# Tailsitter VTOL flying wing

**Who it is for**
We supply airframes to university labs and small drone developers, who load their own control software. They need an aircraft that lifts off and lands upright on a small patch of grass, but cruises on a wing.

**Business**
- 100 aircraft a year
- Cost aim: €600 built, with battery and electronics
- The maker is a small filament-printing shop with bench assembly. Its build room is 250 mm each way, and there is no budget for moulds.

**Size and mass**
- Standing: at most 1,100 mm wide, 600 mm deep and 420 mm high, to travel assembled in an estate car
- Flying mass: at most 1,400 g

**Flight**
- Static thrust at least 1.3 times the weight
- 14.8 V supply, 440 W at full throttle
- Three minutes of hover on 80% of a charge
- Level flight on the wing at 12 m/s
- Pull-outs at 4 g

**Ground and weather**
- Stands unaided on a 10° slope
- Lands upright on short grass at 0.5 m/s
- Dry weather, 0 to 35 °C

**Must accept**
- Our stock four-cell pack: 1,500 mAh, 76 x 36 x 34 mm, 175 g, XT60 plug
- A 36 mm square flight controller with 4 mm holes on a 30.5 mm square

**Service**
- Battery changed without tools
- Motors, servos and electronics reached with hand tools, without damage to the airframe

**Design reasoning**

**Lifting it with two propellers**

At the 1,400 g limit the aircraft weighs 13.7 N, so I need 1.3 x 13.7 = 17.8 N of static thrust. Something must also steer it in hover, when there is no airspeed.

Four fixed motors could steer by thrust alone. One drive of the size I have in mind is a 69 g motor, a 20 g speed controller and an 8 g propeller. Two more add 194 g, and their nacelles and holders 86 g, which takes an aircraft of about 1,150 g to 1,430 g, over the limit. Smaller motors would save part of that, but the number of cowls, plugs and controllers to fit by hand still doubles. I choose two motors and two elevons. Both elevons together pitch the aircraft, opposed they roll it, and a difference in thrust yaws it.

That works only if the elevons stand in the propeller wash. The nacelles sit 202.5 mm out along each wing. An 8 x 4.5 propeller then covers about 101 to 301 mm from the centre, and the elevon runs from 74 to 382 mm.

I estimate 9.3 N from each propeller at 12,500 rpm, for 0.135 N m. A 2216 motor at 1,000 rpm/V gives about 0.0095 N m per amp, so with its no-load current it draws about 14.5 A. The 0.18 N m peak takes 19 A of its controller's 20 A, which is too close for an estimate, so that current must be measured. Two motors take 29 A x 14.8 V = 429 W, which leaves 11 W of the 440 W for controls.

**Wing, stance and cuts**

A span of 1,000 mm and a chord near 217 mm over most of it give about 0.20 m². At 12 m/s and 1,400 g the lift coefficient is 13.7 / (0.5 x 1.225 x 144 x 0.20) = 0.78. That is high but usable for a reflexed section without a tail.

The aircraft needs feet out of the wing's plane, so the two fins carry them. The upper fin is 210 mm long and the lower 230 mm, and the toes of their wire feet lie 505 mm apart. Two more feet stand under the wing tips. All are 1.2 mm spring steel wire.

Cost settles the process. There are 20 large shells. At an assumed €4,000 a mould, tooling adds €800 to each of the first 100 aircraft, more than the whole €600. So I print them, mostly in ASA. PLA is stiffer, but a closed car in the sun can soften it, and a warped wing may fail in the air.

The build room settles the cuts. The pod is about 358 mm long and parts at z = 197, between its two hatches. From pod to elevon end the wing is 311 mm long, also too much for one print. I cut it at 237 mm, just outboard of the nacelle, and at 383 mm, where the tip closes the hinge. Skins are 0.5 mm on diagonal webs that print without support. They thicken to 0.9 mm at the open ends, where the next panel's tabs are glued.

**Bending and current through one root**

At 4 g and 1,400 g each wing lifts 27.5 N. If I put all of it 195 mm outside the root, the root carries 5.4 N m.

A carbon tube from wing to wing is the obvious spar. But each wing rises 6.5°, and a straight tube would drift 15 mm through the thickness over the 130 mm from root to motor. The space inside is about 17 mm high, so no useful tube fits.

I print a box spar into the inner panel instead, with 1.4 mm caps. A hollow spigot on the rear pod half is glued 15 mm into it. The spigot's 1.2 mm walls lie 15.6 mm apart between centres: 5,360 / 15.6 = 344 N, over 1.2 x 19.3 mm², is 15 MPa. The pod is printed so that this pull runs along its layers. The panel's own caps see about 10 MPa, across theirs.

The hollow earns its place twice. Motor supply and throttle leads pass through it with their plugs on, and so does cooling air. Air enters at a chin under each spinner. Part leaves under the nacelle, and the rest passes the speed controller, the spar and the pod to two outlets beside the upper fin.

The motor sits on a solid ASA holder, because PLA would soften against a hot motor. The nacelles are PETG. Two pegs set each nacelle on the leading edge. The inner one enters a round hole and the outer one a slot 1.2 mm longer, so scatter between two prints cannot force the thrust line.

**Elevons that stay free**

For 15 m/s I assume a hinge coefficient of 0.01 per degree. With a 308 x 80 mm elevon, 20° needs 138 Pa x 0.0246 m² x 0.08 m x 0.2 = 0.054 N m, and the full 35° needs 0.095 N m. A 13 g metal-geared servo gives 0.06 N m in steady use and 0.18 N m stalled, so it can hold full travel at that speed only for moments. A 4 g pull-out takes about 21 m/s at a lift coefficient of 1, which doubles these moments: full travel then needs 0.19 N m and stalls the servo. The customer's software must limit the travel with speed, and the manual has to say how far. Arm and horn are both 16 mm, so a stall puts 11 N into the pushrod at neutral and 14 N at full travel.

Each elevon turns on one 1.2 mm steel pin, held at the pod, a middle lug and the tip. Glued at both ends, the pin would fight the wing: over 20 K, ASA outgrows steel by about 318 x 83e-6 x 20 = 0.53 mm. I glue it in the pod only. At the tip it slides, 7 mm deep, with 2 mm of room past its end.

**Opening it up**

The battery lies crosswise under the front hatch, strapped to a screwed tray. The flight controller floats on rubber dampers under the rear hatch. Each hatch has a tongue at its far end and a quarter-turn latch. A board on the tray splits the supply into separately fused branches, so a fault in one drive leaves the controls alive. Unplugging the XT60 is the hard isolation. But it puts a hand between the two propellers, with only the customer's software to hold them still. The motor supply therefore needs an arming plug on the pod, well below them, at the cost of some mass and one more contact for 29 A. This need is missed. Still to be worked out are a seat for the socket in the 0.8 mm pod wall, its 29 A leads from the power board past the flight controller, and a bridged plug that cannot go into the battery's own XT60, where it would short the pack.

I estimate the balance point at z = 205 and the neutral point at z = 193, a margin of 12 / 209 = 6% of the mean chord. Moving the battery by one 9.5 mm strap slot shifts the balance by 9.5 x 175 / 1,150 = 1.4 mm.

For assembly, the pod halves are glued over a carbon keel rod and two dowels, and then the wings go on. The elevon is offered up, the pin pushed in and the tip glued on. Fins and feet follow. Servos hang on screwed covers under the wing. Motors go in from above before the nacelle covers close. The power board, flight controller and battery go in last, under the hatches. Servos, motors and electronics unscrew or peel off later, but a worn hinge pin means cutting off a tip.

**Against the brief**

- Size: met, at 1,000 x 505 x 376 mm against 1,100 x 600 x 420 mm. The longest print, the lower fin, takes 230 of the build room's 250 mm.
- Mass: met. A tally with every skin solid and all cables comes to 1,150 g.
- Thrust: 18.6 N is 1.65 times 1,150 g and 1.35 times 1,400 g. That rests on my estimate of the thrust, so it is to be tested.
- Supply: met at 14.8 V. The 440 W is to be measured.
- Hover: at about 17 A, 1.5 Ah x 0.8 lasts 4.2 minutes. To be tested.
- 12 m/s and 4 g: to be tested, the second by loading a wing, since the glued joints decide it.
- 10° slope: the balance point lies about 200 mm inside the nearest edge between toes and 205 mm up, so rigid feet would allow 44°. These bend, so it is to be tested.
- Landing at 0.5 m/s: to be tested. The wing feet stand directly under their legs and hardly spring, and a hard landing goes into the glued roots. This is the weakest spot. If the test damages it, the wing feet need slanting legs that spring, as the fin feet have.
- Temperature: to be tested at 35 °C, and at 0 °C, where a cold pack shortens the hover. The shells are ASA, like the motor holder; it warps more in the printer than PLA and is less stiff, so trial prints must show that the thin shells come out true, and the wing loading test whether the skins have to be thicker.
- Battery pack, controller and service: met. The tray is drawn for 76 x 36 x 34 mm, the posts for 4 mm holes at 30.5 mm. Latch, strap and XT60 open by hand; the rest is held by screws, plugs and foam tape.
- Cost: printing avoids the moulds, but the total is not costed. Parts, print hours and bench work still have to be priced.

Two more weak points stay open. The XT60 carries 29 A of its 30 A continuous rating and each XT30 14.5 A of 15 A, so full throttle is for short use. How short must be set from the plugs' measured heating and put in the manual. 
Losing one motor in hover loses the aircraft, and I do not accept that it may fall on someone. The manual requires the customer's software to cut the other motor at once. It must also state the clear ground to keep round a hover, and that is missed: it has to be worked out from the height of the hover, the wind, the time the software takes to cut the motor, and how far the wing then glides or tumbles.

You will not find the arming plug or the clear ground in the model that follows. Both hold up its release, because without them someone could be hurt.

design.py (build123d, millimetres) builds the pieces and their assembly, and ends with product, the parts list, where each made piece names the folder of its shop programs. Its other words: bodies: what moves as one, the first standing still; joins: how the copies of a body hold; joints: a tree, each at 0 in the pose drawn; stops: copies that meet at the end of a range; loops: pins that close a linkage; cables: drawn only; order: each copy with the way it comes from, and how far; show: about six seconds of the product at work; in_place: wound, tied or threaded where it sits; yearly: how many are made in a year; spec: the ratings, loads, sizes and flows of such a product; drives: what moves each axis; balances: it walks, flies, swims or balances. Part 1 of 3:

FILE: design.py
import math
from bisect import bisect
from functools import cache
from itertools import accumulate

from build123d import *


# The aircraft stands on its tail: z runs to the nose, and its upper surface faces -y.
# A wing is built in its own frame: X along the span (the station), Y through its thickness.

# Wing
DIHEDRAL = 6.5
GLUE = 0.1  # bond line
ROOT, MIDDLE_JOINT, TIP_JOINT, TIP = 72, 237, 383, 503
LEADING = [(ROOT, 262), (84, 256), (106, 251), (165, 249), (MIDDLE_JOINT, 244), (320, 231), (TIP_JOINT, 208), (444, 163), (480, 119), (497, 70), (TIP, 34)]  # station, z
TRAILING = [(ROOT, 33), (110, 33), (170, 29), (208, 24), (258, 26), (325, 21), (TIP_JOINT, 9)]
TIP_TRAILING = [(TIP_JOINT, 9), (412, 16), (446, 18), (490, 14), (499, 15), (TIP, 23)]
THICKNESS = [(ROOT, 20, -1), (110, 19, -1), (MIDDLE_JOINT, 18, 1), (TIP_JOINT, 14.5, 4), (460, 10, 3), (495, 5.5, 1), (TIP, 1.8, 0)]  # station, thickness, droop of the nose
INNER_STATIONS = (ROOT, 78, 86, 96, 109, 125, 144, 166, 189, 213, MIDDLE_JOINT - GLUE)
TIP_STATIONS = (TIP_JOINT, 398, 413, 428, 442, 455, 467, 477, 485, 491, 496, 499.5, 502, TIP)
CAMBER, REFLEX, STRAIGHT_FROM = 0.011, 0.009, 0.56  # shares of the chord
EDGE = 0.8  # thickness of every trailing edge
SKIN = 0.5
WEB, WEB_PITCH, GUSSET = 0.5, 66, 2.2  # webs inside the skin
END_RIB = 0.9
COLLAR, COLLAR_L, COLLAR_RAMP = 0.9, 3, 1.5  # at each open end the skin is so thick, which stiffens its edge and widens the glue face
TAB_LENGTH, TAB_WIDTH, TAB_THICK = 4, 12, 0.9  # the short overlap at each joint
ROOT_TABS, MIDDLE_TABS, TIP_TABS = (132, 168, 230), (130, 182), (125, 178)
SPAR_Z, SPAR_CAP, SPAR_END = (177.5, 197.2), 1.4, 224  # inside the inner panel's box spar, which is also the duct for leads and cooling air
DUCT_MOUTH = (190.5, 216, 7.5)  # stations and half width of the duct's mouth under the nacelle cover
SPIGOT_L, SPIGOT_WALL, SPIGOT_PLAY, SPIGOT_ROOT = 15, 1.2, 0.2, 5  # on the pod, glued into the spar
STRINGER_W, STRINGER_DEPTH = 1.6, 1.3  # inside the skins, along their crests, where they are flattest
INNER_CREST = [(ROOT, 210), (110, 203.5), (170, 201), (MIDDLE_JOINT, 201)]  # station, z
UPPER_CREST = [(MIDDLE_JOINT, 192), (300, 180), (TIP_JOINT, 153), (420, 136), (460, 109), (492, 72)]
LOWER_CREST = [(ROOT, 158.5), (110, 157), (MIDDLE_JOINT, 155), (TIP_JOINT, 155)]
NOSE_CREST = [(302, 219), (TIP_JOINT, 190.5), (420, 170), (450, 146), (470, 123)]  # the underside's second crest, where the nose droops
STRINGERS_Z = (142, 158)  # two more carry the skin over the servo
COVE_BEAD = 3  # along the floor of the cove, as thick as a collar
LEAD_IN = 0.5  # at the mouth of each bore

# Elevon, in the hinge's frame: X along the pin from the wing root
HINGE_Z, HINGE_SWEEP = 107, 1
ELEVON_START, ELEVON_SPLIT, ELEVON_END = 2, 142.5, 310
ELEVON_R, COVE_GAP, COVE_LIP = 5.4, 0.7, 2.8  # the round nose and its cove
ELEVON_TRAVEL = 35
ELEVON_TAB_Z = -24
WIRE, WIRE_CHAMFER = 1.2, 0.2
WIRE_HOLE, WIRE_FIT = 1.4, 1.25  # where a wire is glued or clamped, and where it is a pivot (drilled)
HINGE_BORE, BUSH_D, BUSH_L = 1.5, 3.6, 5  # a bush in each end of the inner segment takes the pushrod's force without play
PIN_START, PIN_END = -7, 318
PIN_ROOM, PIN_FLOOR = 2, 1.1  # the pin is glued in the pod only and slides in the tip panel, with this room past its end: the wing grows and shrinks with heat more than the steel
LUG_SLOT, LUG_THICK, LUG_R, LUG_BACK, LUG_TANG = 5.3, 4.6, 5.2, 7.3, 18
LUG_X = ELEVON_SPLIT + LUG_SLOT / 2
BUSH_ENDS = ((ELEVON_START, 1), (ELEVON_SPLIT - GLUE, -1))  # where each bush goes in, and which way

# Servo and linkage, in the hinge's frame: a parallelogram
ARM_X, SERVO_Z, ARM_R = 75, 44, 16
SERVO_L, SERVO_W, SERVO_UP, SERVO_DOWN, SERVO_AXIS = 22.8, 12.2, 6.8, 15.9, 6.1  # 13 g micro servo
SERVO_EARS, SERVO_EAR, SERVO_HOLES = 32.3, 2.5, (8.6, -19.2)
SERVO_COLLAR, SERVO_SPLINE, ARM_THICK, ARM_MID = 10.8, 4.8, 1.5, 14.25
SERVO_X = ARM_X - ARM_MID
Z_BEND, Z_BEND_R = 2.7, 1.5
HORN_THICK, HORN_TENONS, HORN_DEPTH = 2, ((-4.5, -11.5), (-15, -22)), 2  # the tenons reach past the elevon's middle
CONNECTOR_D, CONNECTOR_L, CONNECTOR_HOLE, CONNECTOR_STUD, HORN_HOLE = 5, 6.5, 2.5, 2, 2.05
HORN_X = ARM_X + Z_BEND - CONNECTOR_HOLE - 0.1 - HORN_THICK / 2
COVER_Z, COVER_FACE = 150, 9.2  # on the underside
COVER_OUTLINE = [(102, 17), (112, 31), (156, 31), (181, 0)]  # station, distance from the cover's middle
COVER_SCREWS = [(117, COVER_Z + 25), (117, COVER_Z - 25), (171, COVER_Z)]
BAY_START, BAY_APEX, BAY_HALF, BOSS, BOSS_END = 108, 161, 26.5, 5.4, -0.8
SERVO_LEAD_X, SLACK_X = 122, 88  # the lead lies in a loop, so that the servo comes out on its cover
SERVO_WAY_Z, SERVO_WAY_D = 153, 10  # its plug goes straight along the bay and through the pod's end rib

# Pod rows: z, half width, y of the crown, fullness of the shoulders
POD = [(14, 9, -8, 2), (34, 18, -11, 2), (52, 33, -18, 2.3), (86, 51, -34, 3.1), (125, 60, -52, 4), (165, 63, -63, 4.7), (215, 64, -67, 5), (262, 61, -64, 4.7), (296, 54, -58, 4), (333, 37, -47, 3.2), (360, 17, -34, 2.5), (376, 0.8, -23.8, 2)]
BELLY = [(14, -6, 1), (107, -6.5, 1), (200, -9.3, 1), (262, -9.6, 1), (300, -11, 0.97), (335, -14.5, 0.9), (360, -19, 0.6), (376, -23, 0.04)]  # z, y of the chine's plane, share of the full depth
CHINE = [(262, 11), (269, 6), (278, 2.5), (300, 0.4), (376, 0.2)]  # z, how far the leading edge's blend stands out from the side
POD_STATIONS = (14, 24, 34, 45, 57, 70, 84, 99, 115, 132, 150, 168, 185, 201, 215, 227, 237, 245, 252, 258, 264, 270, 277, 285, 295, 307, 320, 333, 345, 355, 364, 371, 376)
POD_TAIL = [(0, 17.5), (30, 23.5), (54, 29.5), (75, 33.3)]  # x, z of the trailing edge
POD_SPLIT, POD_WALL, POD_FILLET, THICKEST = 197, 0.8, 8, 198
FRONT_SPAN, REAR_SPAN, HOLLOW_FROM = (168, 364), (70, 215), 45  # the stations that each half's inner faces are lofted through
POD_DOWELS, DOWEL_HOLE = [(-44, -7), (44, -7)], 2.3
BULKHEAD, WINDOW_W, WINDOW_TOP, SILL_Y = 2, 112, -59, -15  # below its window the bulkhead is the beam from one wing spar to the other
KEEL_Y, KEEL_FROM, KEEL_TO, ROD_D, ROD_HOLE = -3, 120, 290, 3, 3.2
RAIL_X, RAIL_W, DECK_Y, DECK_THICK = 26, 1.6, -9, 1.6
TENON_L, TRAY_TENON_Z, MOUNT_TENON_Z = 8, 230, 130  # one on each rail locates a deck
TRAY_SCREWS, TRAY_PILOT = [(x, z) for x in (RAIL_X, -RAIL_X) for z in (209.5, 251.5)] + [(0, 319)], 5.7
VENT_X, VENT_Z, VENT_R, VENT_TIP = 17.5, 79, 4.6, 51
VENT_RIM = 1.5  # the wall between the vents and the fin's seat

# Hatches: half outline from the bridge to the far end
FRONT_HATCH = [(51, 204), (51.3, 236), (46.5, 272), (36.5, 301), (20.3, 323), (0, 337.5)]
REAR_HATCH = [(49, 189.5), (45, 152), (36.5, 117), (21.5, 96.5), (0, 89.5)]
HATCH_THICK, HATCH_GAP, SEAT_DEPTH, LEDGE, LEDGE_LAP, LEDGE_DEPTH = 0.9, 0.4, 1.1, 2.5, 1.3, 2.1  # the seat under a hatch
HATCH_LEAN, TONGUE_FROM_END = 10, 5  # a hatch leaves aslant, along its tongue
SPINE_W, SPINE_DEPTH = 1.4, 7  # a rib under each hatch, from the latch to the tongue
LATCH_FROM_EDGE, LATCH_HUB, LATCH_CROWN = 7.5, 6.2, 4.8  # the hub narrows from its foot to its crown
LATCH_LEVER, LEVER_ROOT, LEVER_TIP, LEVER_THICK, LEVER_TIP_THICK, LEVER_POINT = 16.5, 4.4, 1.1, 3.1, 1.3, 6
LATCH_OPEN = 67.5  # turned so far, the lever meets the finger grip and frees the hatch
LATCH_STOP_X, LATCH_STOP_H = (-4.6, -2.6), 1.6  # under the catch: the locked cross pin lies against it
GRIP = [(3.4, -0.6), (7, 3.3), (11.5, 6)]  # the finger grip's rising edge: distance from the latch, height
GRIP_THICK, GRIP_CORNER, GRIP_BLEND = 1.4, 0.7, 1.5
GRIP_FLARE = [(5.5, 0.1), (7.5, 0.8), (9.7, 1), (11.7, 0.7), (13, 0.1)]  # distance from the latch, share of the blend at its foot
LATCH_PAD, LATCH_SEAT, LATCH_SHAFT, LATCH_BORE = 0.6, 1.7, 4, 4.3  # a quarter-turn stud; the hatch's pad stands out so far, and seats so deep
RING_CORD, LATCH_RING = 1.5, 1.15  # the O-ring under the lever, free and squeezed
CROSS_PIN, CROSS_PIN_L, CATCH_UNDER, CATCH_W, CATCH_PAST = 1.2, 8, 4.1, 14, 5.5

# Fins: distance from the tip, z of the leading and of the trailing edge, thickness. The trailing edge is hollow on both sides of the foot's socket.
FIN = [(35, 65, 20.5, 6.3), (55, 73.5, 21.5, 7.2), (85, 78, 21.5, 7.7), (130, 79.7, 20.5, 7.8), (185, 80, 19, 7.8), (240, 80, 19, 7.8)]  # the blade that both share
UPPER_FIN_ROWS = [(0, 25.5, 24, 0.9), (4, 34, 25.2, 1.8), (10, 43, 26, 3), (21, 54.5, 24.8, 4.9), *FIN]  # swept back to a point
LOWER_FIN_ROWS = [(0, 32, 24, 1.3), (3, 40.5, 24.2, 2.3), (10, 50, 24.2, 3.7), (21, 58, 23.2, 5.2), *FIN]  # rounded
FIN_STATIONS = (240, 215, 190, 166, 143, 121, 101, 84, 69, 56, 45, 35, 28, 21, 15, 10, 6, 3, 1.2, 0)
FIN_ROD_Z, FIN_ROD_L, FIN_SPAR, FIN_WEB_Z, CELL_CORNER = 54, 360, 4.6, 34, 0.8  # the rod lies in a spar; diagonal webs run from this to a second web
FIN_CREST_Z = 61.5  # a stringer inside each skin
UPPER_FIN_Y, UPPER_FIN_LENGTH, LOWER_FIN_Y, LOWER_FIN_LENGTH = -8.5, 210, -3.5, 230
FIN_ROD_SHORT = (UPPER_FIN_LENGTH + LOWER_FIN_LENGTH + LOWER_FIN_Y - UPPER_FIN_Y - FIN_ROD_L) / 2
FIN_SOCKET, FIN_SOCKET_Z, FIN_SOCKET_D = 35, 15, 5
SOCKET_KEEL = 38  # the socket's flanks close toward the root at this overhang
WING_SOCKET_X, WING_SOCKET_Y, WING_SOCKET_Z = TIP_JOINT + 1.8, -1.4, 7.5
SOCKET_D, SOCKET_TOP = 4.2, 40  # the feet's sockets
FOOT_R = 4
WING_FOOT = [(0, 0, SOCKET_TOP), (0, 0, WIRE / 2), (54, 0, WIRE / 2)]
FIN_FOOT = [(0, 0, SOCKET_TOP), (0, 0, 9.5), (56, 0, WIRE / 2), (65, 0, WIRE / 2)]

# Nacelle rows: z, half width, y of the top, of the widest line and of the bottom
NACELLE_X, MOTOR_Y = 202.5, -4
NACELLE = [(146, 2, -6.5, -5, 5.5), (160, 8.5, -13.5, -7, 9.5), (184, 16.5, -21.5, -8, 13.5), (212, 22, -27.5, -7.5, 17), (240, 24.2, -30, -6, 19), (262, 24.2, -29.5, -4.8, 19.3), (285, 22.3, -26.5, -4.2, 18), (308.5, 17.2, -21.2, MOTOR_Y, 13.2)]
NACELLE_FRONT, NACELLE_WALL, NACELLE_SEAM, NACELLE_TAB = NACELLE[-1][0], 1.1, 0, -9
BLEND, BLEND_FADE = 0.1, 3  # where it meets the wing, the nacelle flares out by this share of its width, over about this height
OUTLET_Z, OUTLET_R, OUTLET_TIP = 200, 6.5, 172  # the motor's cooling outlet on the underside
JAWS_X, JAW_W, JAW_Y, JAW_Z = (NACELLE_X - 14.5, NACELLE_X + 14.5), 5, -11, 230  # two jaws reach over the leading edge
PEG_D, PEG_Y, PEG_Z = 3.6, 0.4, 238.5  # a peg in each jaw enters the wing and sets the thrust line
PEG_SLOT = 1.2  # the outer peg's hole is so much longer along the span, which takes up the scatter of the pegs' distance
FAIRING_EDGE, FAIRING_Z = 0.8, (158, 161, 167, 176, 188, 202, 216, 228, 238)  # under the wing the nacelle ends in an edge so thick, which runs out toward the leading edge
SIDE_SCREWS_Y, SIDE_SCREWS_Z, TAIL_SCREW_Z, TAIL_SCREW_Y = -4.5, (294, 263), 161, -12.6
SCREW_PAD, LUG_FACE, LUG_DEPTH = 2.1, 2.3, 5.8  # from a side screw's seat inward; the screws draw the thin cover out to the pads
SIDE_INSERT_D, SIDE_INSERT_L = 3, 3  # M2 heat-set insert
HOLDER_FEET_X, HOLDER_FEET_Y, HOLDER_SCREWS_Z, HOLDER_THICK = 15, 5.5, (-8, -16), 3  # from the motor's base
HOLDER_WEB_X, HOLDER_WEB, HOLDER_WEB_HALF, HOLDER_PILOT = 10.4, 1.4, 11.7, 10.5  # two webs, which also place it between the nacelle's rails
HOLDER_PLATE, SHELF, SHELF_RIB, SHELF_HAUNCH = 4, 1.2, 3, 4  # the motor's seat, and the speed controller's shelf behind it, whose ribs deepen toward the seat

# Motor 2216 and propeller 8 x 4.5
MOTOR_D, MOTOR_H, MOTOR_BASE, MOTOR_SHAFT, MOTOR_STUD = 27.9, 32, 3.5, 3, 18
MOTOR_HOLES = [(8, 45), (9.5, 135), (8, 225), (9.5, 315)]  # radius and angle: M3 on a 16 x 19 cross
MOTOR_BEARINGS_Z = (0, 24.5)
DRIVE_D, DRIVE_FLATS = 11, 9  # the motor's serrated driver, which passes through the backplate and bears on the hub
PROP_SEAT = NACELLE_FRONT + 1
MOTOR_Z = PROP_SEAT - MOTOR_H
PROP_BORE, PROP_HUB, PROP_PITCH = 5, 8, 114  # hub
BLADE = [(4, 8, 5), (13, 10.5, 3.6), (23, 15.5, 2.6), (36, 20, 2.1), (52, 21, 1.8), (70, 18, 1.4), (86, 12.5, 1), (96, 7, 0.7), (100, 2.5, 0.5)]  # radius, chord, thickness
RIGHT_PROP_ANGLE, LEFT_PROP_ANGLE = -23, 13
BACKPLATE, SPINNER_R, SPINNER_L, SPINNER_WALL = 2, 16.7, 28.5, 1
SPINNER_SCREW_R, SPINNER_POST, SPINNER_LUG = 12, 4.4, 1.8

# Inside the pod
DECK_TOP = DECK_Y - DECK_THICK
BATTERY, BATTERY_Z, STRAP_W, STRAP_T = (76, 34, 36), 282, 25, 2
TRIM_STEP = (BATTERY[2] + STRAP_T) / 4  # the battery can be strapped one slot further forward or back
POST, POST_D, POST_FLOOR = 4.4, 8, 0.8  # under both boards
BOARD_Z, BOARD_W, BOARD_L, BOARD_T, BOARD_CORNER, BOARD_HOLE, BOARD_PITCH = 230.5, 64, 36, 1.6, 2, 3.2, (56, 28)
BOARD_SOCKETS = {"battery": (-19, 0, -90), "right": (16, -1.5, 180), "left": (16, -11, 180), "converter": (27, 0, 90), "controller": (-10, 13.3, 0)}  # x, y from its middle, and the angle
XT60 = {"wide": 15.8, "thick": 8.2, "male": 16, "female": 8, "nose": 7.5, "pitch": 7.2, "hole": 4.5}  # the XT60 standard
XT30 = {"wide": 10.2, "thick": 5.2, "male": 10.5, "female": 5, "nose": 5.5, "pitch": 5, "hole": 1.8}  # the XT30 standard
BOARD_Y = DECK_TOP - POST
STACK_Z, STACK_PITCH, CONTROLLER_T, CONTROLLER_HOLE = 158, 30.5, 1.6, 4
SHOULDER_D, SHOULDER_L, DAMPER_SQUEEZE = 3, 6, 0.25  # the flight controller floats between two dampers on each shoulder screw
DAMPER = (SHOULDER_L - CONTROLLER_T) / 2
CONTROLLER_Y = BOARD_Y - DAMPER
ESC, ESC_Z = (19, 34, 7), 227  # in the nacelle's cooling air
RADIO_X, RADIO_Z, CONVERTER_X, CONVERTER_Z = 14, 115, 31, 166
PIN_PITCH, HEADER_Z, HEADER_BASE, SIGNAL_PLUG = 2.54, 13.5, 2.5, 14  # the flight controller's eight outputs
SERVO_OUTPUT, THROTTLE_OUTPUT, SUPPLY_OUTPUT = 2.5 * PIN_PITCH, 1.5 * PIN_PITCH, 3.5 * PIN_PITCH
BULLET_D, BULLET_PIN, BULLET_L, BULLET_HIGH, BULLET_PITCH, PHASE_PITCH = 3.5, 6.5, 10, 3, 5.4, 2.4
GPS_Y, GPS_Z = -16, 336

# Pilot holes of thread-forming screws
PILOT_2, PILOT_22, PILOT_29 = 1.6, 1.75, 2.3

RIGHT = Rot(0, 0, -DIHEDRAL)
HINGE = Pos(ROOT, 0, HINGE_Z) * Rot(0, HINGE_SWEEP, 0)
FOOT_END = (Align.CENTER, Align.CENTER, Align.MIN)


# Curves and plain bodies
def read(rows, x):
    """The row at x, on curves that pass through the given rows and never overshoot them."""
    k = min(max(bisect([r[0] for r in rows], x) - 1, 0), len(rows) - 2)
    step = lambda i: rows[i + 1][0] - rows[i][0]

    def slope(i, c):
        a = min(max(i - 1, 0), len(rows) - 3)
        p, q = ((rows[j + 1][c] - rows[j][c]) / step(j) for j in (a, a + 1))
        if i == a + 1:
            u, v = 2 * step(i) + step(a), step(i) + 2 * step(a)
            return (u + v) * p * q / (u * q + v * p) if p * q > 0 else 0
        near, far, share = (p, q, step(a)) if i == 0 else (q, p, step(a + 1))
        end = near + (near - far) * share / (step(a) + step(a + 1))
        return end if end * near > 0 else 0

    h, t = step(k), (x - rows[k][0]) / step(k)
    out = [(1 + 2 * t) * (1 - t) ** 2 * rows[k][c] + t * (1 - t) ** 2 * h * slope(k, c) + t * t * (3 - 2 * t) * rows[k + 1][c] + t * t * (t - 1) * h * slope(k + 1, c) for c in range(1, len(rows[0]))]
    return out if len(out) > 1 else out[0]


def steps(a, b, count):
    return [a + (b - a) * k / count for k in range(count + 1)]


def curve(points, closed=False):
    return Edge.make_spline([Vector(p) for p in points], periodic=closed, parameters=list(range(len(points) + closed)))


def spaced(points, count, power=1):
    """Points along a fine polyline, at even steps or, with a power over 1, closer at its start."""
    run = [0, *accumulate(math.dist(a, b) for a, b in zip(points, points[1:]))]
    spots = [(min(bisect(run, s := run[-1] * t**power), len(run) - 1), s) for t in steps(0, 1, count)]
    return [tuple(a + (b - a) * (s - run[i - 1]) / (run[i] - run[i - 1]) for a, b in zip(points[i - 1], points[i])) for i, s in spots]


def lofted(sections):
    with BuildPart() as body:
        loft(sections)
    return body.part


def block(x, y, z):
    """A box between two values on each axis."""
    return Solid.make_box(*(abs(b - a) for a, b in (x, y, z)), Plane((min(x), min(y), min(z))))


def barrel(d, start, end):
    way = Vector(end) - Vector(start)
    return Solid.make_cylinder(d / 2, way.length, Plane(start, z_dir=way))


def lead_in(d, mouth, way):
    """The 45 degree chamfer at the mouth of a bore that runs in that way."""
    return Solid.make_cone(d / 2 + 2 * LEAD_IN, d / 2 - LEAD_IN / 2, 2.5 * LEAD_IN, Plane(Vector(mouth) - Vector(way) * LEAD_IN, z_dir=way))


def mirrored(piece):
    with BuildPart() as left:
        mirror(piece, about=Plane.YZ)
    return left.part


def largest(part):
    return max(part.solids(), key=lambda s: s.volume)


# Airfoils
@cache
def wing_row(u):
    """Nose z, tail z, thickness, droop and share of the camber at a station."""
    return read(LEADING, u), read(TRAILING if u <= TIP_JOINT else TIP_TRAILING, u), *read(THICKNESS, u), 1


def fin_row(from_tip, rows=FIN):
    return *read(rows, from_tip), 0, 0


def grown(row, gap):
    return row[0] + 1.5 * gap, row[1] - 6 * gap, row[2] + 2 * gap, *row[3:]


def airfoil(row, z):
    """Mean line and half thickness of a section at height z."""
    nose, tail, thick, droop, cambered = row
    chord = nose - tail
    f = min(max((nose - z) / chord, 0), 1)
    fore, aft = max(1 - f / STRAIGHT_FROM, 0), max(f - STRAIGHT_FROM, 0) / (1 - STRAIGHT_FROM)
    mean = droop * fore**2 - cambered * chord * (CAMBER * 6.75 * (1 - fore) * fore**2 + REFLEX * aft**2)
    return mean, 1.5 * thick * math.sqrt(f) * (1 - f) * (1 - 0.45 * f) + EDGE / 2 * f


def skin_point(u, z, side):
    """On the wing's upper (-1) or lower (1) surface."""
    mean, half = airfoil(wing_row(u), z)
    return Vector(u, mean + side * half, z)


def foil_section(row_at, u, wall=0):
    """The airfoil at station u, or the room inside a skin of that wall."""
    row = row_at(u)
    nose, tail, thick = row[:3]
    if not wall:
        spots = [(t, nose - (nose - tail) * t * t) for t in steps(-1, 1, 24)]
        points = [(u, airfoil(row, z)[0] + math.copysign(airfoil(row, z)[1], t), z) for t, z in spots]
        return Face(Wire([curve(points), Edge.make_line(points[-1], points[0])]))
    sweep = (row_at(u + 0.5)[0] - nose) / 0.5
    first, last = (2.4 * wall + 4 / thick) * math.hypot(1, sweep) / (nose - tail), 1 - wall / (0.8 * thick)
    upper, lower = [], []
    for t in steps(math.sqrt(first), math.sqrt(last), 12):
        z = nose - (nose - tail) * t * t
        mean, half = airfoil(row, z)
        half -= wall * math.hypot(1, (airfoil(row, z - 0.1)[1] - half) / 0.1 * math.hypot(1, sweep * (1 - t)))
        upper.append((u, mean - half, z))
        lower.append((u, mean + half, z))
    return Face(Wire([curve(upper), Edge.make_line(upper[-1], lower[-1]), curve(lower[::-1]), Edge.make_line(lower[0], upper[0])]))


def wing_section(u, wall=0):
    return foil_section(wing_row, u, wall)


def foil_body(row_at, stations, wall=0):
    return lofted([foil_section(row_at, u, wall) for u in stations])


def wing_seat(start, end):
    """The wing with a bond line round it, for what sits on its skin."""
    return foil_body(lambda u: grown(wing_row(u), GLUE), steps(start, end, 4))


def lattice(node, x, z):
    """Webs between the limits x and z. They cross at 45 degrees, so that they print without support."""
    with BuildSketch() as webs:
        for angle in (45, -45):
            with Locations([(node[0], node[1] + k * WEB_PITCH) for k in range(-6, 7)]):
                Rectangle(640, WEB, rotation=angle)
        with Locations((sum(x) / 2, sum(z) / 2)):
            Rectangle(x[1] - x[0], z[1] - z[0], mode=Mode.INTERSECT)
    with BuildPart() as slabs:
        extrude(Plane.XZ * webs.sketch, amount=18, both=True)
    return slabs.part


def gussets(node, x, z, side):
    """Fill the sharp corners where a lattice's webs meet one side of a wall that runs along the span at height z."""
    corners = [(node[0] + way * side * (z - node[1] - k * WEB_PITCH), way) for k in range(-3, 4) for way in (1, -1)]
    with BuildSketch(Plane.XZ) as fills:
        for u, way in corners:
            if x[0] < u < x[1]:
                Polygon(*[(u, z), (u + way * GUSSET, z), (u + way * GUSSET, z + side * GUSSET)][:: way * side], align=None)
    return fills.sketch


def collar(section_at, x, way):
    """The thicker skin at a shell's open end, from which the shell goes on that way; a ramp leads back to the skin."""
    inner, end = x + way * COLLAR_L, x + way * (COLLAR_L + COLLAR_RAMP)
    with BuildPart() as band:
        add(block((x - 2 * way, end), (-20, 20), (-120, 280)))
        loft([section_at(x - 2 * way, COLLAR), section_at(inner, COLLAR), section_at(end, SKIN - 0.2)], ruled=True, mode=Mode.SUBTRACT)
    return band.part


def wing_collars(*ends):
    """Collars round a panel's open ends, and round the elevon's cove there."""
    return [band for x, way in ends for band in (collar(wing_section, x, way), cove(COLLAR) & block((x - 2 * way, x + way * (COLLAR_L - 0.5)), (-20, 20), (90, 130)))]


def stringer(row_at, side, z_at, stations):
    """A flat rib inside the upper (-1) or lower (1) skin."""
    def section(u):
        mean, half = airfoil(row_at(u), z_at(u))
        return Face(Wire.make_polygon([(u, mean + side * (half - deep), z_at(u) + across * STRINGER_W / 2) for deep, across in ((-1, -1), (-1, 1), (STRINGER_DEPTH, 1), (STRINGER_DEPTH, -1))]))

    return lofted([section(u) for u in stations])


def wing_stringer(side, rows, start, end):
    return stringer(wing_row, side, lambda u: read(rows, u), steps(start, end, 8))


def filler(x, z, half):
    """A block from skin to skin. The face toward the root is hollowed at 45 degrees, so that it prints without support."""
    with BuildPart() as body:
        with BuildSketch(Plane.XY.offset(z[0])):
            Polygon((x[1], -half), (x[1], half), (x[0] - half, half), (x[0], 0), (x[0] - half, -half), align=None)
        extrude(amount=z[1] - z[0])
    return body.part


def cells(room, ribs):
    """What stays hollow of a room with ribs in it; crumbs are printed solid."""
    return [s for s in room.cut(*ribs).solids() if s.volume > 25]


def tab_plane(point_at, x, z, side):
    """On a skin at a joint: x runs across the joint, y into the piece."""
    along = point_at(x + TAB_LENGTH, z, side) - point_at(x, z, side)
    chordwise = point_at(x, z + TAB_WIDTH / 2, side) - point_at(x, z - TAB_WIDTH / 2, side)
    return Plane(point_at(x, z, side), x_dir=along, z_dir=along.cross(along.cross(chordwise) * side))


def joint_tabs(point_at, x, heights):
    """Tabs that grow from the inside of both skins and enter the next panel's collar."""
    near, far = COLLAR + GLUE, COLLAR + GLUE + TAB_THICK
    with BuildPart() as tabs:
        with BuildSketch(*[tab_plane(point_at, x, z, side) for z in heights for side in (-1, 1)]):
            Polygon((-7, SKIN / 2), (-1, SKIN / 2), (0, near), (TAB_LENGTH - 1, near), (TAB_LENGTH, near + 0.3), (TAB_LENGTH, far), (-2, far), align=None)
        extrude(amount=TAB_WIDTH / 2, both=True)
    return tabs.solids()


def cove(wall=0):
    """The hollow in which the elevon's nose turns, and all behind it."""
    with BuildPart() as hollow:
        with BuildSketch(Plane.YZ.offset(-10)):
            Circle(ELEVON_R + COVE_GAP + wall)
            with Locations((0, COVE_LIP + 4 * wall)):
                Rectangle(50, 130, align=(Align.CENTER, Align.MAX))
            if wall == SKIN:
                Rectangle(COVE_BEAD, ELEVON_R + COVE_GAP + COLLAR, align=(Align.CENTER, Align.MIN))
        extrude(amount=ELEVON_END + 20)
    return HINGE * hollow.part


# Wing panels
def gabled(start, apex, half, middle=COVER_Z):
    """A bay along the span, whose outer end closes at 45 degrees."""
    corners = [(start, -half), (apex - half, -half), (apex, 0), (apex - half, half), (start, half)]
    with BuildSketch(Plane.XZ) as outline:
        Polygon(*[(u, middle + z) for u, z in corners], align=None)
    return outline.sketch


def spar_section(u, inset, aft, fore, corner=0):
    """A section at station u that lies so far inside both skins, between two heights; its aft corners may be cut off."""
    inside = lambda z, side, more=0: skin_point(max(u, ROOT), z, side) + Vector(min(u - ROOT, 0), -side * (inset + more), 0)
    tail = [inside(aft + corner, 1), inside(aft, 1, corner), inside(aft, -1, corner), inside(aft + corner, -1)] if corner else [inside(aft, 1), inside(aft, -1)]
    return Face(Wire.make_polygon([*tail, inside(fore, -1), inside(fore, 1)]))


def screw_boss(u, z, side, end):
    """A block inside one skin, up to y = end, with a ramp toward the root that prints without support."""
    y = skin_point(u, z, side).Y + 2 * side
    with BuildPart() as boss:
        with BuildSketch(Plane.XY.offset(z)):
            Polygon(*[(u + BOSS / 2, end), (u + BOSS / 2, y), (u - BOSS / 2 - abs(y - end), y), (u - BOSS / 2, end)][::side], align=None)
        extrude(amount=BOSS / 2, both=True)
    return boss.part


@cache
def make_right_inner_panel():
    spar_mid, spar_half = sum(SPAR_Z) / 2, (SPAR_Z[1] - SPAR_Z[0]) / 2
    with BuildPart() as webs:
        add(lattice(COVER_SCREWS[2], (ROOT - 3, MIDDLE_JOINT + 3), (100, 270)))
        for x, z, side in (((ROOT, SPAR_END - spar_half), SPAR_Z[1] + WEB / 2, 1), ((ROOT, SPAR_END - spar_half), SPAR_Z[0] - WEB / 2, -1),
                           ((ROOT, BAY_START), COVER_Z - BAY_HALF - 0.5 - WEB / 2, -1), (JAWS_X, PEG_Z - 1.5 + WEB / 2, -1)):
            extrude(gussets(COVER_SCREWS[2], x, z, side), amount=18, both=True)
        extrude(gabled(ROOT - 3, BAY_APEX + 1.5, BAY_HALF + 0.5 + WEB), amount=18, both=True)
        extrude(gabled(ROOT - 3, SPAR_END + 0.75, spar_half + WEB, spar_mid), amount=18, both=True)
        extrude(gabled(ROOT - 4, BAY_APEX + 0.75, BAY_HALF + 0.5), amount=20, both=True, mode=Mode.SUBTRACT)
    stiffeners = [
        *wing_collars((ROOT, 1), (MIDDLE_JOINT, -1)),
        collar(wing_section, BAY_START, -1) & block((ROOT, MIDDLE_JOINT), (0, 20), (COVER_Z - BAY_HALF - 0.7, SPAR_Z[0] - 0.2)),
        *[stringer(wing_row, -1, lambda u: z, steps(ROOT - 2, MIDDLE_JOINT + 2, 8)) for z in STRINGERS_Z],
        *[wing_stringer(side, rows, ROOT - 2, MIDDLE_JOINT + 2) for side, rows in ((-1, INNER_CREST), (1, LOWER_CREST))],
    ]
    with BuildPart() as duct:
        loft([spar_section(u, SPAR_CAP, SPAR_Z[0] - 0.5, SPAR_Z[1] + 0.5) for u in (ROOT - 1, *INNER_STATIONS[1:])])
        extrude(gabled(ROOT - 4, SPAR_END, spar_half, spar_mid), amount=18, both=True, mode=Mode.INTERSECT)
    with BuildSketch(Plane.XZ) as bay:  # the opening under the servo cover; it leaves the screws' bosses standing
        add(Plane.XZ.to_local_coords(gabled(BAY_START, BAY_APEX, BAY_HALF)))
        for u, z in COVER_SCREWS[:2]:
            with Locations((u + BOSS / 2 + 0.5, z)):
                Rectangle(30, BOSS + 2, align=(Align.MAX, Align.CENTER), mode=Mode.SUBTRACT)
    lug_block = HINGE * filler((LUG_X - 3.4, LUG_X + 8.3), (0, LUG_TANG + 1.2), 9)
    with BuildPart() as lug_slot:  # its outer wall leans so that it needs no support
        with BuildSketch(Plane.XZ), Locations((LUG_X - LUG_SLOT / 2, 0)):
            Polygon((0, COVE_LIP - 0.5), (LUG_SLOT + LUG_BACK - COVE_LIP + 0.5, COVE_LIP - 0.5), (LUG_SLOT, LUG_BACK), (0, LUG_BACK), align=None)
        extrude(amount=15, both=True)
        add(block((LUG_X - LUG_THICK / 2 - 0.15, LUG_X + LUG_THICK / 2 + 0.15), (-2.6, 2.6), (0, LUG_TANG + 0.3)))
    bosses = [*[screw_boss(u, z, 1, BOSS_END) for u, z in COVER_SCREWS], screw_boss(NACELLE_X, TAIL_SCREW_Z, -1, -2)]
    peg_block = filler((JAWS_X[0] - PEG_D, JAWS_X[1] + PEG_D), (PEG_Z - 1.5, 255), 9)
    room = foil_body(wing_row, (ROOT - 1, *INNER_STATIONS[1:-1], MIDDLE_JOINT + 1), SKIN)
    with BuildPart() as panel:
        add(foil_body(wing_row, INNER_STATIONS))
        add(cove(), mode=Mode.SUBTRACT)
        add(cells(room, [webs.part, cove(SKIN), lug_block, *bosses, peg_block, *stiffeners]), mode=Mode.SUBTRACT)
        add(duct.part, mode=Mode.SUBTRACT)
        extrude(bay.sketch, amount=-15, mode=Mode.SUBTRACT)
        extrude(gabled(*DUCT_MOUTH, spar_mid), amount=15, mode=Mode.SUBTRACT)
        with BuildSketch(Plane.XY.offset(PEG_Z - 0.5)):  # the nacelle's pegs: a hole and a slot
            with Locations((JAWS_X[0], PEG_Y)):
                Circle(PEG_D / 2 + GLUE)
            with Locations((JAWS_X[1], PEG_Y)):
                SlotCenterToCenter(PEG_SLOT, PEG_D + 2 * GLUE)
        extrude(amount=17, mode=Mode.SUBTRACT)
        add([barrel(PILOT_22, (u, BOSS_END - 0.2, z), (u, 15, z)) for u, z in COVER_SCREWS] + [barrel(PILOT_22, (NACELLE_X, -15, TAIL_SCREW_Z), (NACELLE_X, 0, TAIL_SCREW_Z))], mode=Mode.SUBTRACT)
        add(HINGE * lug_slot.part, mode=Mode.SUBTRACT)
        add(joint_tabs(skin_point, MIDDLE_JOINT, MIDDLE_TABS))
    return panel.part


@cache
def make_right_middle_panel():
    webs = lattice((MIDDLE_JOINT, 153), (MIDDLE_JOINT - 3, TIP_JOINT + 3), (95, 250))
    stringers = [wing_stringer(side, rows, max(rows[0][0], MIDDLE_JOINT) - 2, TIP_JOINT + 2) for side, rows in ((-1, UPPER_CREST), (1, LOWER_CREST), (1, NOSE_CREST))]
    room = foil_body(wing_row, steps(MIDDLE_JOINT - 1, TIP_JOINT + 1, 6), SKIN)
    with BuildPart() as panel:
        add(foil_body(wing_row, steps(MIDDLE_JOINT, TIP_JOINT - GLUE, 6)))
        add(cove(), mode=Mode.SUBTRACT)
        add(cells(room, [webs, cove(SKIN), *stringers, *wing_collars((MIDDLE_JOINT, 1), (TIP_JOINT, -1))]), mode=Mode.SUBTRACT)
        add(joint_tabs(skin_point, TIP_JOINT, TIP_TABS))
    return panel.part


@cache
def make_right_tip_panel():
    webs = lattice((TIP_JOINT, 138), (TIP_JOINT - 3, TIP), (0, 215))
    end_rib = block((TIP_JOINT - 3, TIP_JOINT + END_RIB), (-15, 15), (0, HINGE_Z + 3))
    pin_boss = HINGE * block((ELEVON_END - 3, PIN_END + PIN_ROOM + PIN_FLOOR), (-15, 15), (-1.8, 1.8))
    socket_boss = block((TIP_JOINT - 3, WING_SOCKET_X + 2), (-15, 15), (0, SOCKET_TOP + 3))
    stringers = [wing_stringer(side, rows, TIP_JOINT - 2, rows[-1][0]) for side, rows in ((-1, UPPER_CREST), (1, NOSE_CREST))]
    room = foil_body(wing_row, (TIP_JOINT - 1, *TIP_STATIONS[1:-4]), SKIN)
    with BuildPart() as panel:
        add(foil_body(wing_row, TIP_STATIONS))
        add(Solid.make_cone(SOCKET_D / 2, 1.2, 36, Plane((WING_SOCKET_X, WING_SOCKET_Y, WING_SOCKET_Z))) & block((TIP_JOINT, TIP), (-15, 15), (0, 60)))
        add(cells(room, [webs, end_rib, pin_boss, socket_boss, *stringers, collar(wing_section, TIP_JOINT, 1)]), mode=Mode.SUBTRACT)
        add(barrel(WIRE_HOLE, (WING_SOCKET_X, WING_SOCKET_Y, 0), (WING_SOCKET_X, WING_SOCKET_Y, SOCKET_TOP + GLUE)), mode=Mode.SUBTRACT)
        add(HINGE * barrel(HINGE_BORE, (ELEVON_END - 3, 0, 0), (PIN_END + PIN_ROOM, 0, 0)), mode=Mode.SUBTRACT)
        add([HINGE * lead_in(HINGE_BORE, (TIP_JOINT - ROOT, 0, 0), (1, 0, 0)), lead_in(WIRE_HOLE, (WING_SOCKET_X, WING_SOCKET_Y, WING_SOCKET_Z), (0, 0, 1))], mode=Mode.SUBTRACT)
    return panel.part


def make_left_inner_panel():
    return mirrored(make_right_inner_panel())


def make_left_middle_panel():
    return mirrored(make_right_middle_panel())


def make_left_tip_panel():
    return mirrored(make_right_tip_panel())


# Elevons
def elevon_chord(x):
    return HINGE_Z - x * math.tan(math.radians(HINGE_SWEEP)) - wing_row(min(ROOT + x - 1, TIP_JOINT))[1]


def elevon_point(x, z, side):
    """On the elevon's upper (-1) or lower (1) surface, z behind the pin."""
    t, row = -z / elevon_chord(x), wing_row(min(ROOT + x, TIP_JOINT))
    return Vector(x, airfoil(row, row[1])[0] * t * t + side * (ELEVON_R * (1 - t) + EDGE / 2 * t), z)


def elevon_section(x, wall=0):
    tail = -elevon_chord(x) * (1 - wall / ELEVON_R)
    upper, lower = ([elevon_point(x, z, side) - Vector(0, side * wall, 0) for z in steps(0, tail, 2)] for side in (-1, 1))
    nose = Edge.make_three_point_arc(lower[0], (x, 0, ELEVON_R - wall), upper[0])
    return Face(Wire([nose, curve(upper), Edge.make_line(upper[-1], lower[-1]), curve(lower[::-1])]))


def bush_seat(x, way, wall=0):
    """The seat of a hinge bush, whose conical floor leads the pin on; with a wall, the boss round it."""
    r, deep = BUSH_D / 2 + GLUE + wall, BUSH_L + wall / 2
    with BuildPart() as seat:
        with BuildSketch():
            Polygon(*[(x + way * u, v) for u, v in ((-2, 0), (deep + r - 0.5, 0), (deep + r - 0.5, 0.5), (deep, r), (-2, r))][::way], align=None)
        revolve(axis=Axis.X)
    return seat.part


def elevon_segment(start, end, room_from, room_to, solid):
    webs = lattice((ELEVON_SPLIT, -52), (start - 3, end + 3), (-100, 0))
    spar = block((start - 3, end + 3), (-9, 9), (0.3, 0.3 + WEB))
    tube = barrel(HINGE_BORE + 1.3, (start - 3, 0, 0), (end + 3, 0, 0))
    room = lofted([elevon_section(x, SKIN) for x in steps(room_from, room_to, 8)])
    with BuildPart() as segment:
        loft([elevon_section(x) for x in steps(start, end, 8)])
        add(cells(room, [webs, spar, tube, *solid]), mode=Mode.SUBTRACT)
        add(barrel(HINGE_BORE, (start - 1, 0, 0), (end + 1, 0, 0)), mode=Mode.SUBTRACT)
    return segment.part


@cache
def make_right_inner_elevon():
    horn_block = filler((HORN_X - 1.9, HORN_X + 2.2), (HORN_TENONS[1][1] - 1.5, 0.5), 7)
    slot_wall = block((ELEVON_SPLIT - END_RIB, ELEVON_SPLIT + 3), (-9, 9), (-8, 9))
    with BuildPart() as elevon:
        add(elevon_segment(ELEVON_START, ELEVON_SPLIT - GLUE, ELEVON_START + END_RIB, ELEVON_SPLIT + 1, [horn_block, slot_wall, collar(elevon_section, ELEVON_SPLIT, -1), *[bush_seat(*end, 0.6) for end in BUSH_ENDS]]))
        for x, way in BUSH_ENDS:
            add(bush_seat(x, way), mode=Mode.SUBTRACT)
            add(lead_in(BUSH_D + 2 * GLUE, (x, 0, 0), (way, 0, 0)), mode=Mode.SUBTRACT)
        add([block((HORN_X - HORN_THICK / 2 - 0.15, HORN_X + HORN_THICK / 2 + 0.15), (-HORN_DEPTH - GLUE, 9), (fore + GLUE, aft - GLUE)) for fore, aft in HORN_TENONS], mode=Mode.SUBTRACT)
        add(joint_tabs(elevon_point, ELEVON_SPLIT, [ELEVON_TAB_Z]))
    return elevon.part


@cache
def make_right_outer_elevon():
    slot_wall = block((ELEVON_SPLIT - 3, ELEVON_SPLIT + LUG_SLOT + END_RIB), (-9, 9), (-8, 9))
    with BuildPart() as elevon:
        add(elevon_segment(ELEVON_SPLIT + GLUE, ELEVON_END, ELEVON_SPLIT - 1, ELEVON_END - END_RIB, [slot_wall, collar(elevon_section, ELEVON_SPLIT, 1)]))
        add(lead_in(HINGE_BORE, (ELEVON_END, 0, 0), (-1, 0, 0)), mode=Mode.SUBTRACT)
        add(block((ELEVON_SPLIT - 1, ELEVON_SPLIT + LUG_SLOT), (-9, 9), (-LUG_R - 0.6, 9)), mode=Mode.SUBTRACT)
    return elevon.part


def make_left_inner_elevon():
    return mirrored(make_right_inner_elevon())


def make_left_outer_elevon():
    return mirrored(make_right_outer_elevon())


def make_hinge_lug():
    with BuildPart() as lug:
        with BuildSketch(Plane.YZ):
            Circle(LUG_R)
            Rectangle(2 * LUG_R, LUG_BACK - GLUE, align=(Align.CENTER, Align.MIN))
            Polygon((-2.5, 0), (2.5, 0), (2.5, LUG_TANG - 1), (1.8, LUG_TANG), (-1.8, LUG_TANG), (-2.5, LUG_TANG - 1), align=None)
            Circle(WIRE_FIT / 2, mode=Mode.SUBTRACT)
        extrude(amount=LUG_THICK / 2, both=True)
        add([lead_in(WIRE_FIT, (end * LUG_THICK / 2, 0, 0), (-end, 0, 0)) for end in (1, -1)], mode=Mode.SUBTRACT)
    return lug.part


def make_hinge_bush():
    with BuildPart() as bush:
        Cylinder(BUSH_D / 2, BUSH_L, align=FOOT_END)
        Cylinder(WIRE_FIT / 2, 3 * BUSH_L, mode=Mode.SUBTRACT)
        add(lead_in(WIRE_FIT, (0, 0, BUSH_L), (0, 0, -1)), mode=Mode.SUBTRACT)
    return bush.part


def make_horn():
    tenons = [corner for fore, aft in HORN_TENONS for corner in ((elevon_point(HORN_X, fore, 1).Y + 0.2, fore), (-HORN_DEPTH, fore), (-HORN_DEPTH, aft), (elevon_point(HORN_X, aft, 1).Y + 0.2, aft))]
    with BuildPart() as horn:
        with BuildSketch(Plane.YZ):
            Polygon(*tenons, (ARM_R + 2.5, -2.3), (ARM_R - 2.3, 2.5), align=None)
            with Locations((ARM_R, 0)):
                Circle(3.5)
                Circle(HORN_HOLE / 2, mode=Mode.SUBTRACT)
        extrude(amount=HORN_THICK / 2, both=True)
    return horn.part


@cache
def make_right_servo_cover():
    with BuildPart() as cover:
        with BuildSketch(Plane.XZ) as outline:
            Polygon(*[(u, COVER_Z - z) for u, z in COVER_OUTLINE], *[(u, COVER_Z + z) for u, z in COVER_OUTLINE[-2::-1]], align=None)
            fillet(outline.vertices(), 6)
        extrude(amount=-COVER_FACE)
        add(wing_seat(95, 190), mode=Mode.SUBTRACT)
        with Locations(HINGE):
            add(block((SERVO_X - SERVO_DOWN + 1, SERVO_X + 5), (SERVO_W / 2 + GLUE, COVER_FACE - 0.4), (SERVO_Z - 15, SERVO_Z + 5)))  # pad under the case
            for hole, reach in zip(SERVO_HOLES, (3, -2.4)):
                add(block((SERVO_X - 7, SERVO_X), (-3.5, COVER_FACE - 0.4), (SERVO_Z + hole - math.copysign(2.25, reach), SERVO_Z + hole + reach)))
                add(barrel(PILOT_2, (SERVO_X - 8, 0, SERVO_Z + hole), (SERVO_X + 1, 0, SERVO_Z + hole)), mode=Mode.SUBTRACT)
        with BuildSketch(Plane.XZ):
            with Locations((ROOT + ARM_X + 1, COVER_Z)):
                RectangleRounded(6, 40, 1.5, rotation=-HINGE_SWEEP)
            with Locations(COVER_SCREWS):
                Circle(1.25)
        extrude(amount=-15, mode=Mode.SUBTRACT)
    return cover.part


def make_left_servo_cover():
    return mirrored(make_right_servo_cover())


# Wires
PUSHROD = [(SERVO_Z + 5, 0, -2 * Z_BEND), (SERVO_Z, 0, -2 * Z_BEND), (SERVO_Z, 0, 0), (-7, 0, 0)]
HINGE_PIN = [(PIN_START, 0, 0), (PIN_END, 0, 0)]


def bent_wire(corners, radius):
    with BuildPart() as wire:
        with BuildLine():
            FilletPolyline(*corners, radius=radius)
        with BuildSketch(Plane(corners[0], z_dir=Vector(corners[1]) - Vector(corners[0]))):
            Circle(WIRE / 2)
        sweep()
        chamfer(wire.faces().filter_by(GeomType.PLANE).edges(), WIRE_CHAMFER)
    return wire.part


def make_pushrod():
    return bent_wire(PUSHROD, Z_BEND_R)


def make_wing_foot():
    return bent_wire(WING_FOOT, FOOT_R)


def make_fin_foot():
    return bent_wire(FIN_FOOT, FOOT_R)


def make_hinge_pin():
    with BuildPart() as pin:
        with BuildSketch(Plane.YZ.offset(PIN_START)):
            Circle(WIRE / 2)
        extrude(amount=PIN_END - PIN_START)
        chamfer(pin.edges().filter_by(GeomType.CIRCLE), WIRE_CHAMFER)
    return pin.part

# Fins
def fin_cells(end):
    """A fin's hollows, seen from the side: the nose, a row of triangles between the diagonal webs, and the tail. Their corners are round, so that the nozzle follows them."""
    nose, fore, aft, tail = FIN_ROD_Z + FIN_SPAR / 2, FIN_ROD_Z - FIN_SPAR / 2, FIN_WEB_Z + WEB / 2, FIN_WEB_Z - WEB / 2
    high = fore - aft
    pitch = high + WEB * math.sqrt(2)
    with BuildSketch(Plane.XZ) as hollows:
        Polygon((0, nose), (end, nose), (end - 30, nose + 30), (0, nose + 30), align=None)
        Polygon((0, tail), (0, tail - 20), (end - 20, tail - 20), (end, tail), align=None)
        for k in range(int(end / pitch) + 1):
            base, apex, way = (fore, aft, -1) if k % 2 else (aft, fore, 1)
            x = END_RIB + k * pitch
            Polygon(*[(x - high, base), (x + high, base), (x, apex)][::way], align=None)
        with Locations((END_RIB, 0)):
            Rectangle(end - END_RIB, 100, align=(Align.MIN, Align.MIN), mode=Mode.INTERSECT)
        fillet(hollows.vertices(), CELL_CORNER)
    with BuildPart() as prisms:
        extrude(hollows.sketch, amount=9, both=True)
    return prisms.part


def foot_socket():
    """A round-ended sleeve across a fin's trailing edge."""
    r, low = FIN_SOCKET_D / 2, FIN_SOCKET_Z
    with BuildPart() as socket:
        with BuildSketch(Plane.XZ) as half:
            Polygon((0, low), (r, low), (r, SOCKET_TOP - 2), (r / 2, SOCKET_TOP + 6), (0, SOCKET_TOP + 6), align=None)
            fillet(half.vertices().group_by(Axis.Y)[0].sort_by(Axis.X)[-1], 0.9)
        revolve(axis=Axis.Z)
        with BuildSketch(Plane.XY.offset(low + 1)):  # a keel and a gusset toward the root carry it in the printer
            shoulder = Vector(r - 0.05, 0).rotate(Axis.Z, 90 + SOCKET_KEEL)
            Polygon(shoulder, (-(r - 0.05) / math.sin(math.radians(SOCKET_KEEL)), 0), (shoulder.X, -shoulder.Y), align=None)
        extrude(amount=SOCKET_TOP - low - 4)
        with BuildSketch(Plane.XZ):
            Polygon((0, low), (0, low + 9), (-r - 8, low + 9), (-r, low), align=None)
        extrude(amount=EDGE / 2 + 0.1, both=True)
    return socket.part


def fin(rows, length):
    row_at = lambda x: fin_row(length - x, rows)
    stations = [length - from_tip for from_tip in FIN_STATIONS]
    socket_x = length - FIN_SOCKET
    with BuildPart() as room:
        add(foil_body(row_at, [x for x in stations if x <= socket_x], SKIN))
        add(fin_cells(socket_x - FIN_SOCKET_D), mode=Mode.INTERSECT)
        add([stringer(row_at, side, lambda x: FIN_CREST_Z, steps(-1, socket_x, 8)) for side in (-1, 1)], mode=Mode.SUBTRACT)
    with BuildPart() as blade:
        add(foil_body(row_at, stations))
        split(bisect_by=Plane.YZ)
        add(Pos(socket_x, 0, 0) * foot_socket())
        add(room.solids(), mode=Mode.SUBTRACT)
        add(barrel(ROD_HOLE, (-1, 0, FIN_ROD_Z), (length - FIN_ROD_SHORT + 0.5, 0, FIN_ROD_Z)), mode=Mode.SUBTRACT)
        add(barrel(WIRE_HOLE, (socket_x, 0, 0), (socket_x, 0, SOCKET_TOP + GLUE)), mode=Mode.SUBTRACT)
        add([lead_in(ROD_HOLE, (0, 0, FIN_ROD_Z), (1, 0, 0)), lead_in(WIRE_HOLE, (socket_x, 0, FIN_SOCKET_Z), (0, 0, 1))], mode=Mode.SUBTRACT)
    return blade.part


def make_upper_fin():
    return fin(UPPER_FIN_ROWS, UPPER_FIN_LENGTH)


def make_lower_fin():
    return fin(LOWER_FIN_ROWS, LOWER_FIN_LENGTH)


# Pod
def crown(z):
    return read(POD, z)[1]


def pod_section(z, wall=0):
    """A square-shouldered hump, blended into a flat lens that has the wing's thickness at the wing root."""
    (wide, top, full), ahead = read(POD, z), read(POD, z + 0.1)
    level, depth = read(BELLY, z)
    mean, half = airfoil(wing_row(ROOT), z)
    root = (RIGHT * Pos(ROOT, mean, 0)).position
    thick = airfoil(wing_row(ROOT), min(z, THICKEST))[1] / 0.87 * depth
    spread = read(CHINE, z) if z > CHINE[0][0] else root.X / (1 - (half / thick) ** 2) ** (1 / 3) - wide
    bow = (root.Y - read(BELLY, min(z, CHINE[0][0]))[0]) / root.X**2
    wide -= wall * math.hypot(1, (ahead[0] - wide) / 0.1)
    high = level - top - wall * math.hypot(1, (ahead[1] - top) / 0.1)
    thick -= wall * (2.25 - 1.2 * depth)
    edge = wide + spread**2 / (spread + 2 * wall)
    lens = lambda x: thick * math.sqrt(max(1 - abs(x / edge) ** 3, 0))
    side = lambda h: wide * (1 - (h / high) ** full) ** (1 / full)
    toe = wide + POD_FILLET * math.tanh(0.7 * (edge - wide) / POD_FILLET)
    knee = lens(wide)
    rise = knee + 14 * math.tanh(0.5 * (high - knee) / 14)
    turn = math.acos((rise / high) ** (full / 2))
    hump = [(wide * math.sin(t) ** (2 / full), high * math.cos(t) ** (2 / full)) for t in (turn * s**2 for s in steps(0, 1, 300))]
    corner = (side(rise) + (side(rise - 0.01) - side(rise)) / 0.01 * (rise - knee), knee)
    blend = [tuple((1 - t) ** 2 * a + 2 * t * (1 - t) * b + t * t * c for a, b, c in zip(hump[-1], corner, (toe, lens(toe)))) for t in steps(0, 1, 40)]
    stub = [(x := toe + (edge - toe) * math.sin(t), lens(x)) for t in steps(0, math.pi / 2, 60)[1:]]
    belly = [(x := edge * math.cos(t), -lens(x)) for t in steps(0, math.pi, 20)]
    place = lambda points, hand=1: [(hand * x, level + bow * x * x - h, z) for x, h in points]
    back, flank = spaced(hump, 11), spaced(blend + stub, 16, 1.25)
    return Face(Wire([curve(place(back[:0:-1], -1) + place(back)), curve(place(flank)), curve(place(belly)), curve(place(flank[::-1], -1))]))


@cache
def pod_body(wall=0, start=0, end=400):
    return lofted([pod_section(z, wall) for z in POD_STATIONS if start <= z <= end])


def between_roots(inset=0):
    """All that lies between the two wing roots, which lean by the dihedral."""
    corners = [(RIGHT * Pos(ROOT - inset, y, 0)).position for y in (30, -90)]
    with BuildPart() as wedge:
        with BuildSketch():
            Polygon(*[(p.X, p.Y) for p in corners[::-1]], *[(-p.X, p.Y) for p in corners], align=None)
        extrude(amount=400)
    return wedge.part


def both_sides(shape):
    """A feature of the right wing's frame, and its twin on the left."""
    return [RIGHT * shape, (RIGHT * shape).mirror(Plane.YZ)]


def hatch_way(rows):
    """1 if the hatch reaches toward the nose from the bridge, -1 toward the tail."""
    return 1 if rows[-1][1] > rows[0][1] else -1


def hatch_prism(rows, grow, edge_z=None):
    """The hatch's outline, grown all round, drawn up through the pod's back."""
    way, side = hatch_way(rows), []
    for k, (x, z) in enumerate(rows[:-1]):
        (x0, z0), (x1, z1) = rows[max(k - 1, 0)], rows[k + 1]
        out = Vector(abs(z1 - z0), way * (x0 - x1)).normalized() * grow
        side.append((x + out.X, z + out.Y if k else edge_z or z - way * grow))
    tip = (0, rows[-1][1] + way * grow * (1.25 if way > 0 else 1))
    other = [(-x, z) for x, z in side]
    with BuildPart() as prism:
        with BuildSketch(Plane.XZ.offset(24)) as outline:
            with BuildLine():
                for points in ([*side, tip], [*other, tip]) if way > 0 else ([*side, tip, *other[::-1]],):
                    Spline(*points)
                Line(side[0], other[0])
            make_face()
            if not edge_z:
                fillet(outline.vertices().group_by(Axis.Y)[0 if way > 0 else -1], 3)
        extrude(amount=50)
    return prism.part


def latch_z(rows):
    return rows[0][1] + hatch_way(rows) * LATCH_FROM_EDGE


def tongue_z(rows):
    return rows[-1][1] - hatch_way(rows) * TONGUE_FROM_END


def gable(x, apex, way, flat, slope=1):
    """A hollow's end that prints without support: all that lies short of a roof which closes toward z = apex, going that way."""
    with BuildPart() as house:
        with BuildSketch(Plane.XZ), Locations((x, apex)):
            corners = [(flat / 2, 0), (flat / 2 + 150 * slope, -150 * way)]
            Polygon(*[*[(-u, z) for u, z in corners], *corners[::-1]][::way], align=None)
        extrude(amount=90, both=True)
    return house.part


def keyhole(rows, drift=0.8):
    """The catch's way for a latch's stud and cross pin: long, for the hatch to leave aslant, and fanned, to let go early. A ramp draws the pin under it."""
    way, under = hatch_way(rows), crown(latch_z(rows)) + CATCH_UNDER
    middle, fan = (0, latch_z(rows) - way * drift / 2), -way * (LATCH_OPEN - 14)
    with BuildPart() as hole:
        with BuildSketch(Plane.XZ.offset(50)), Locations(middle):
            SlotOverall(CROSS_PIN_L + 0.5 + drift, CROSS_PIN + 0.4 + drift / 2, rotation=-way * LATCH_OPEN)
            SlotOverall(LATCH_BORE + drift, LATCH_BORE, rotation=90)
            SlotOverall(CROSS_PIN_L + 0.8 + drift, CROSS_PIN + 1.1, rotation=fan)
        extrude(amount=25)
        for depth, wide in ((-0.5, CROSS_PIN + 0.7), (0.1, CROSS_PIN + 2.8)):
            with BuildSketch(Plane.XZ.offset(-under - depth)), Locations(middle):
                Rectangle(CROSS_PIN_L + 0.4 + drift, wide, rotation=fan)
        loft()
    return hole.part
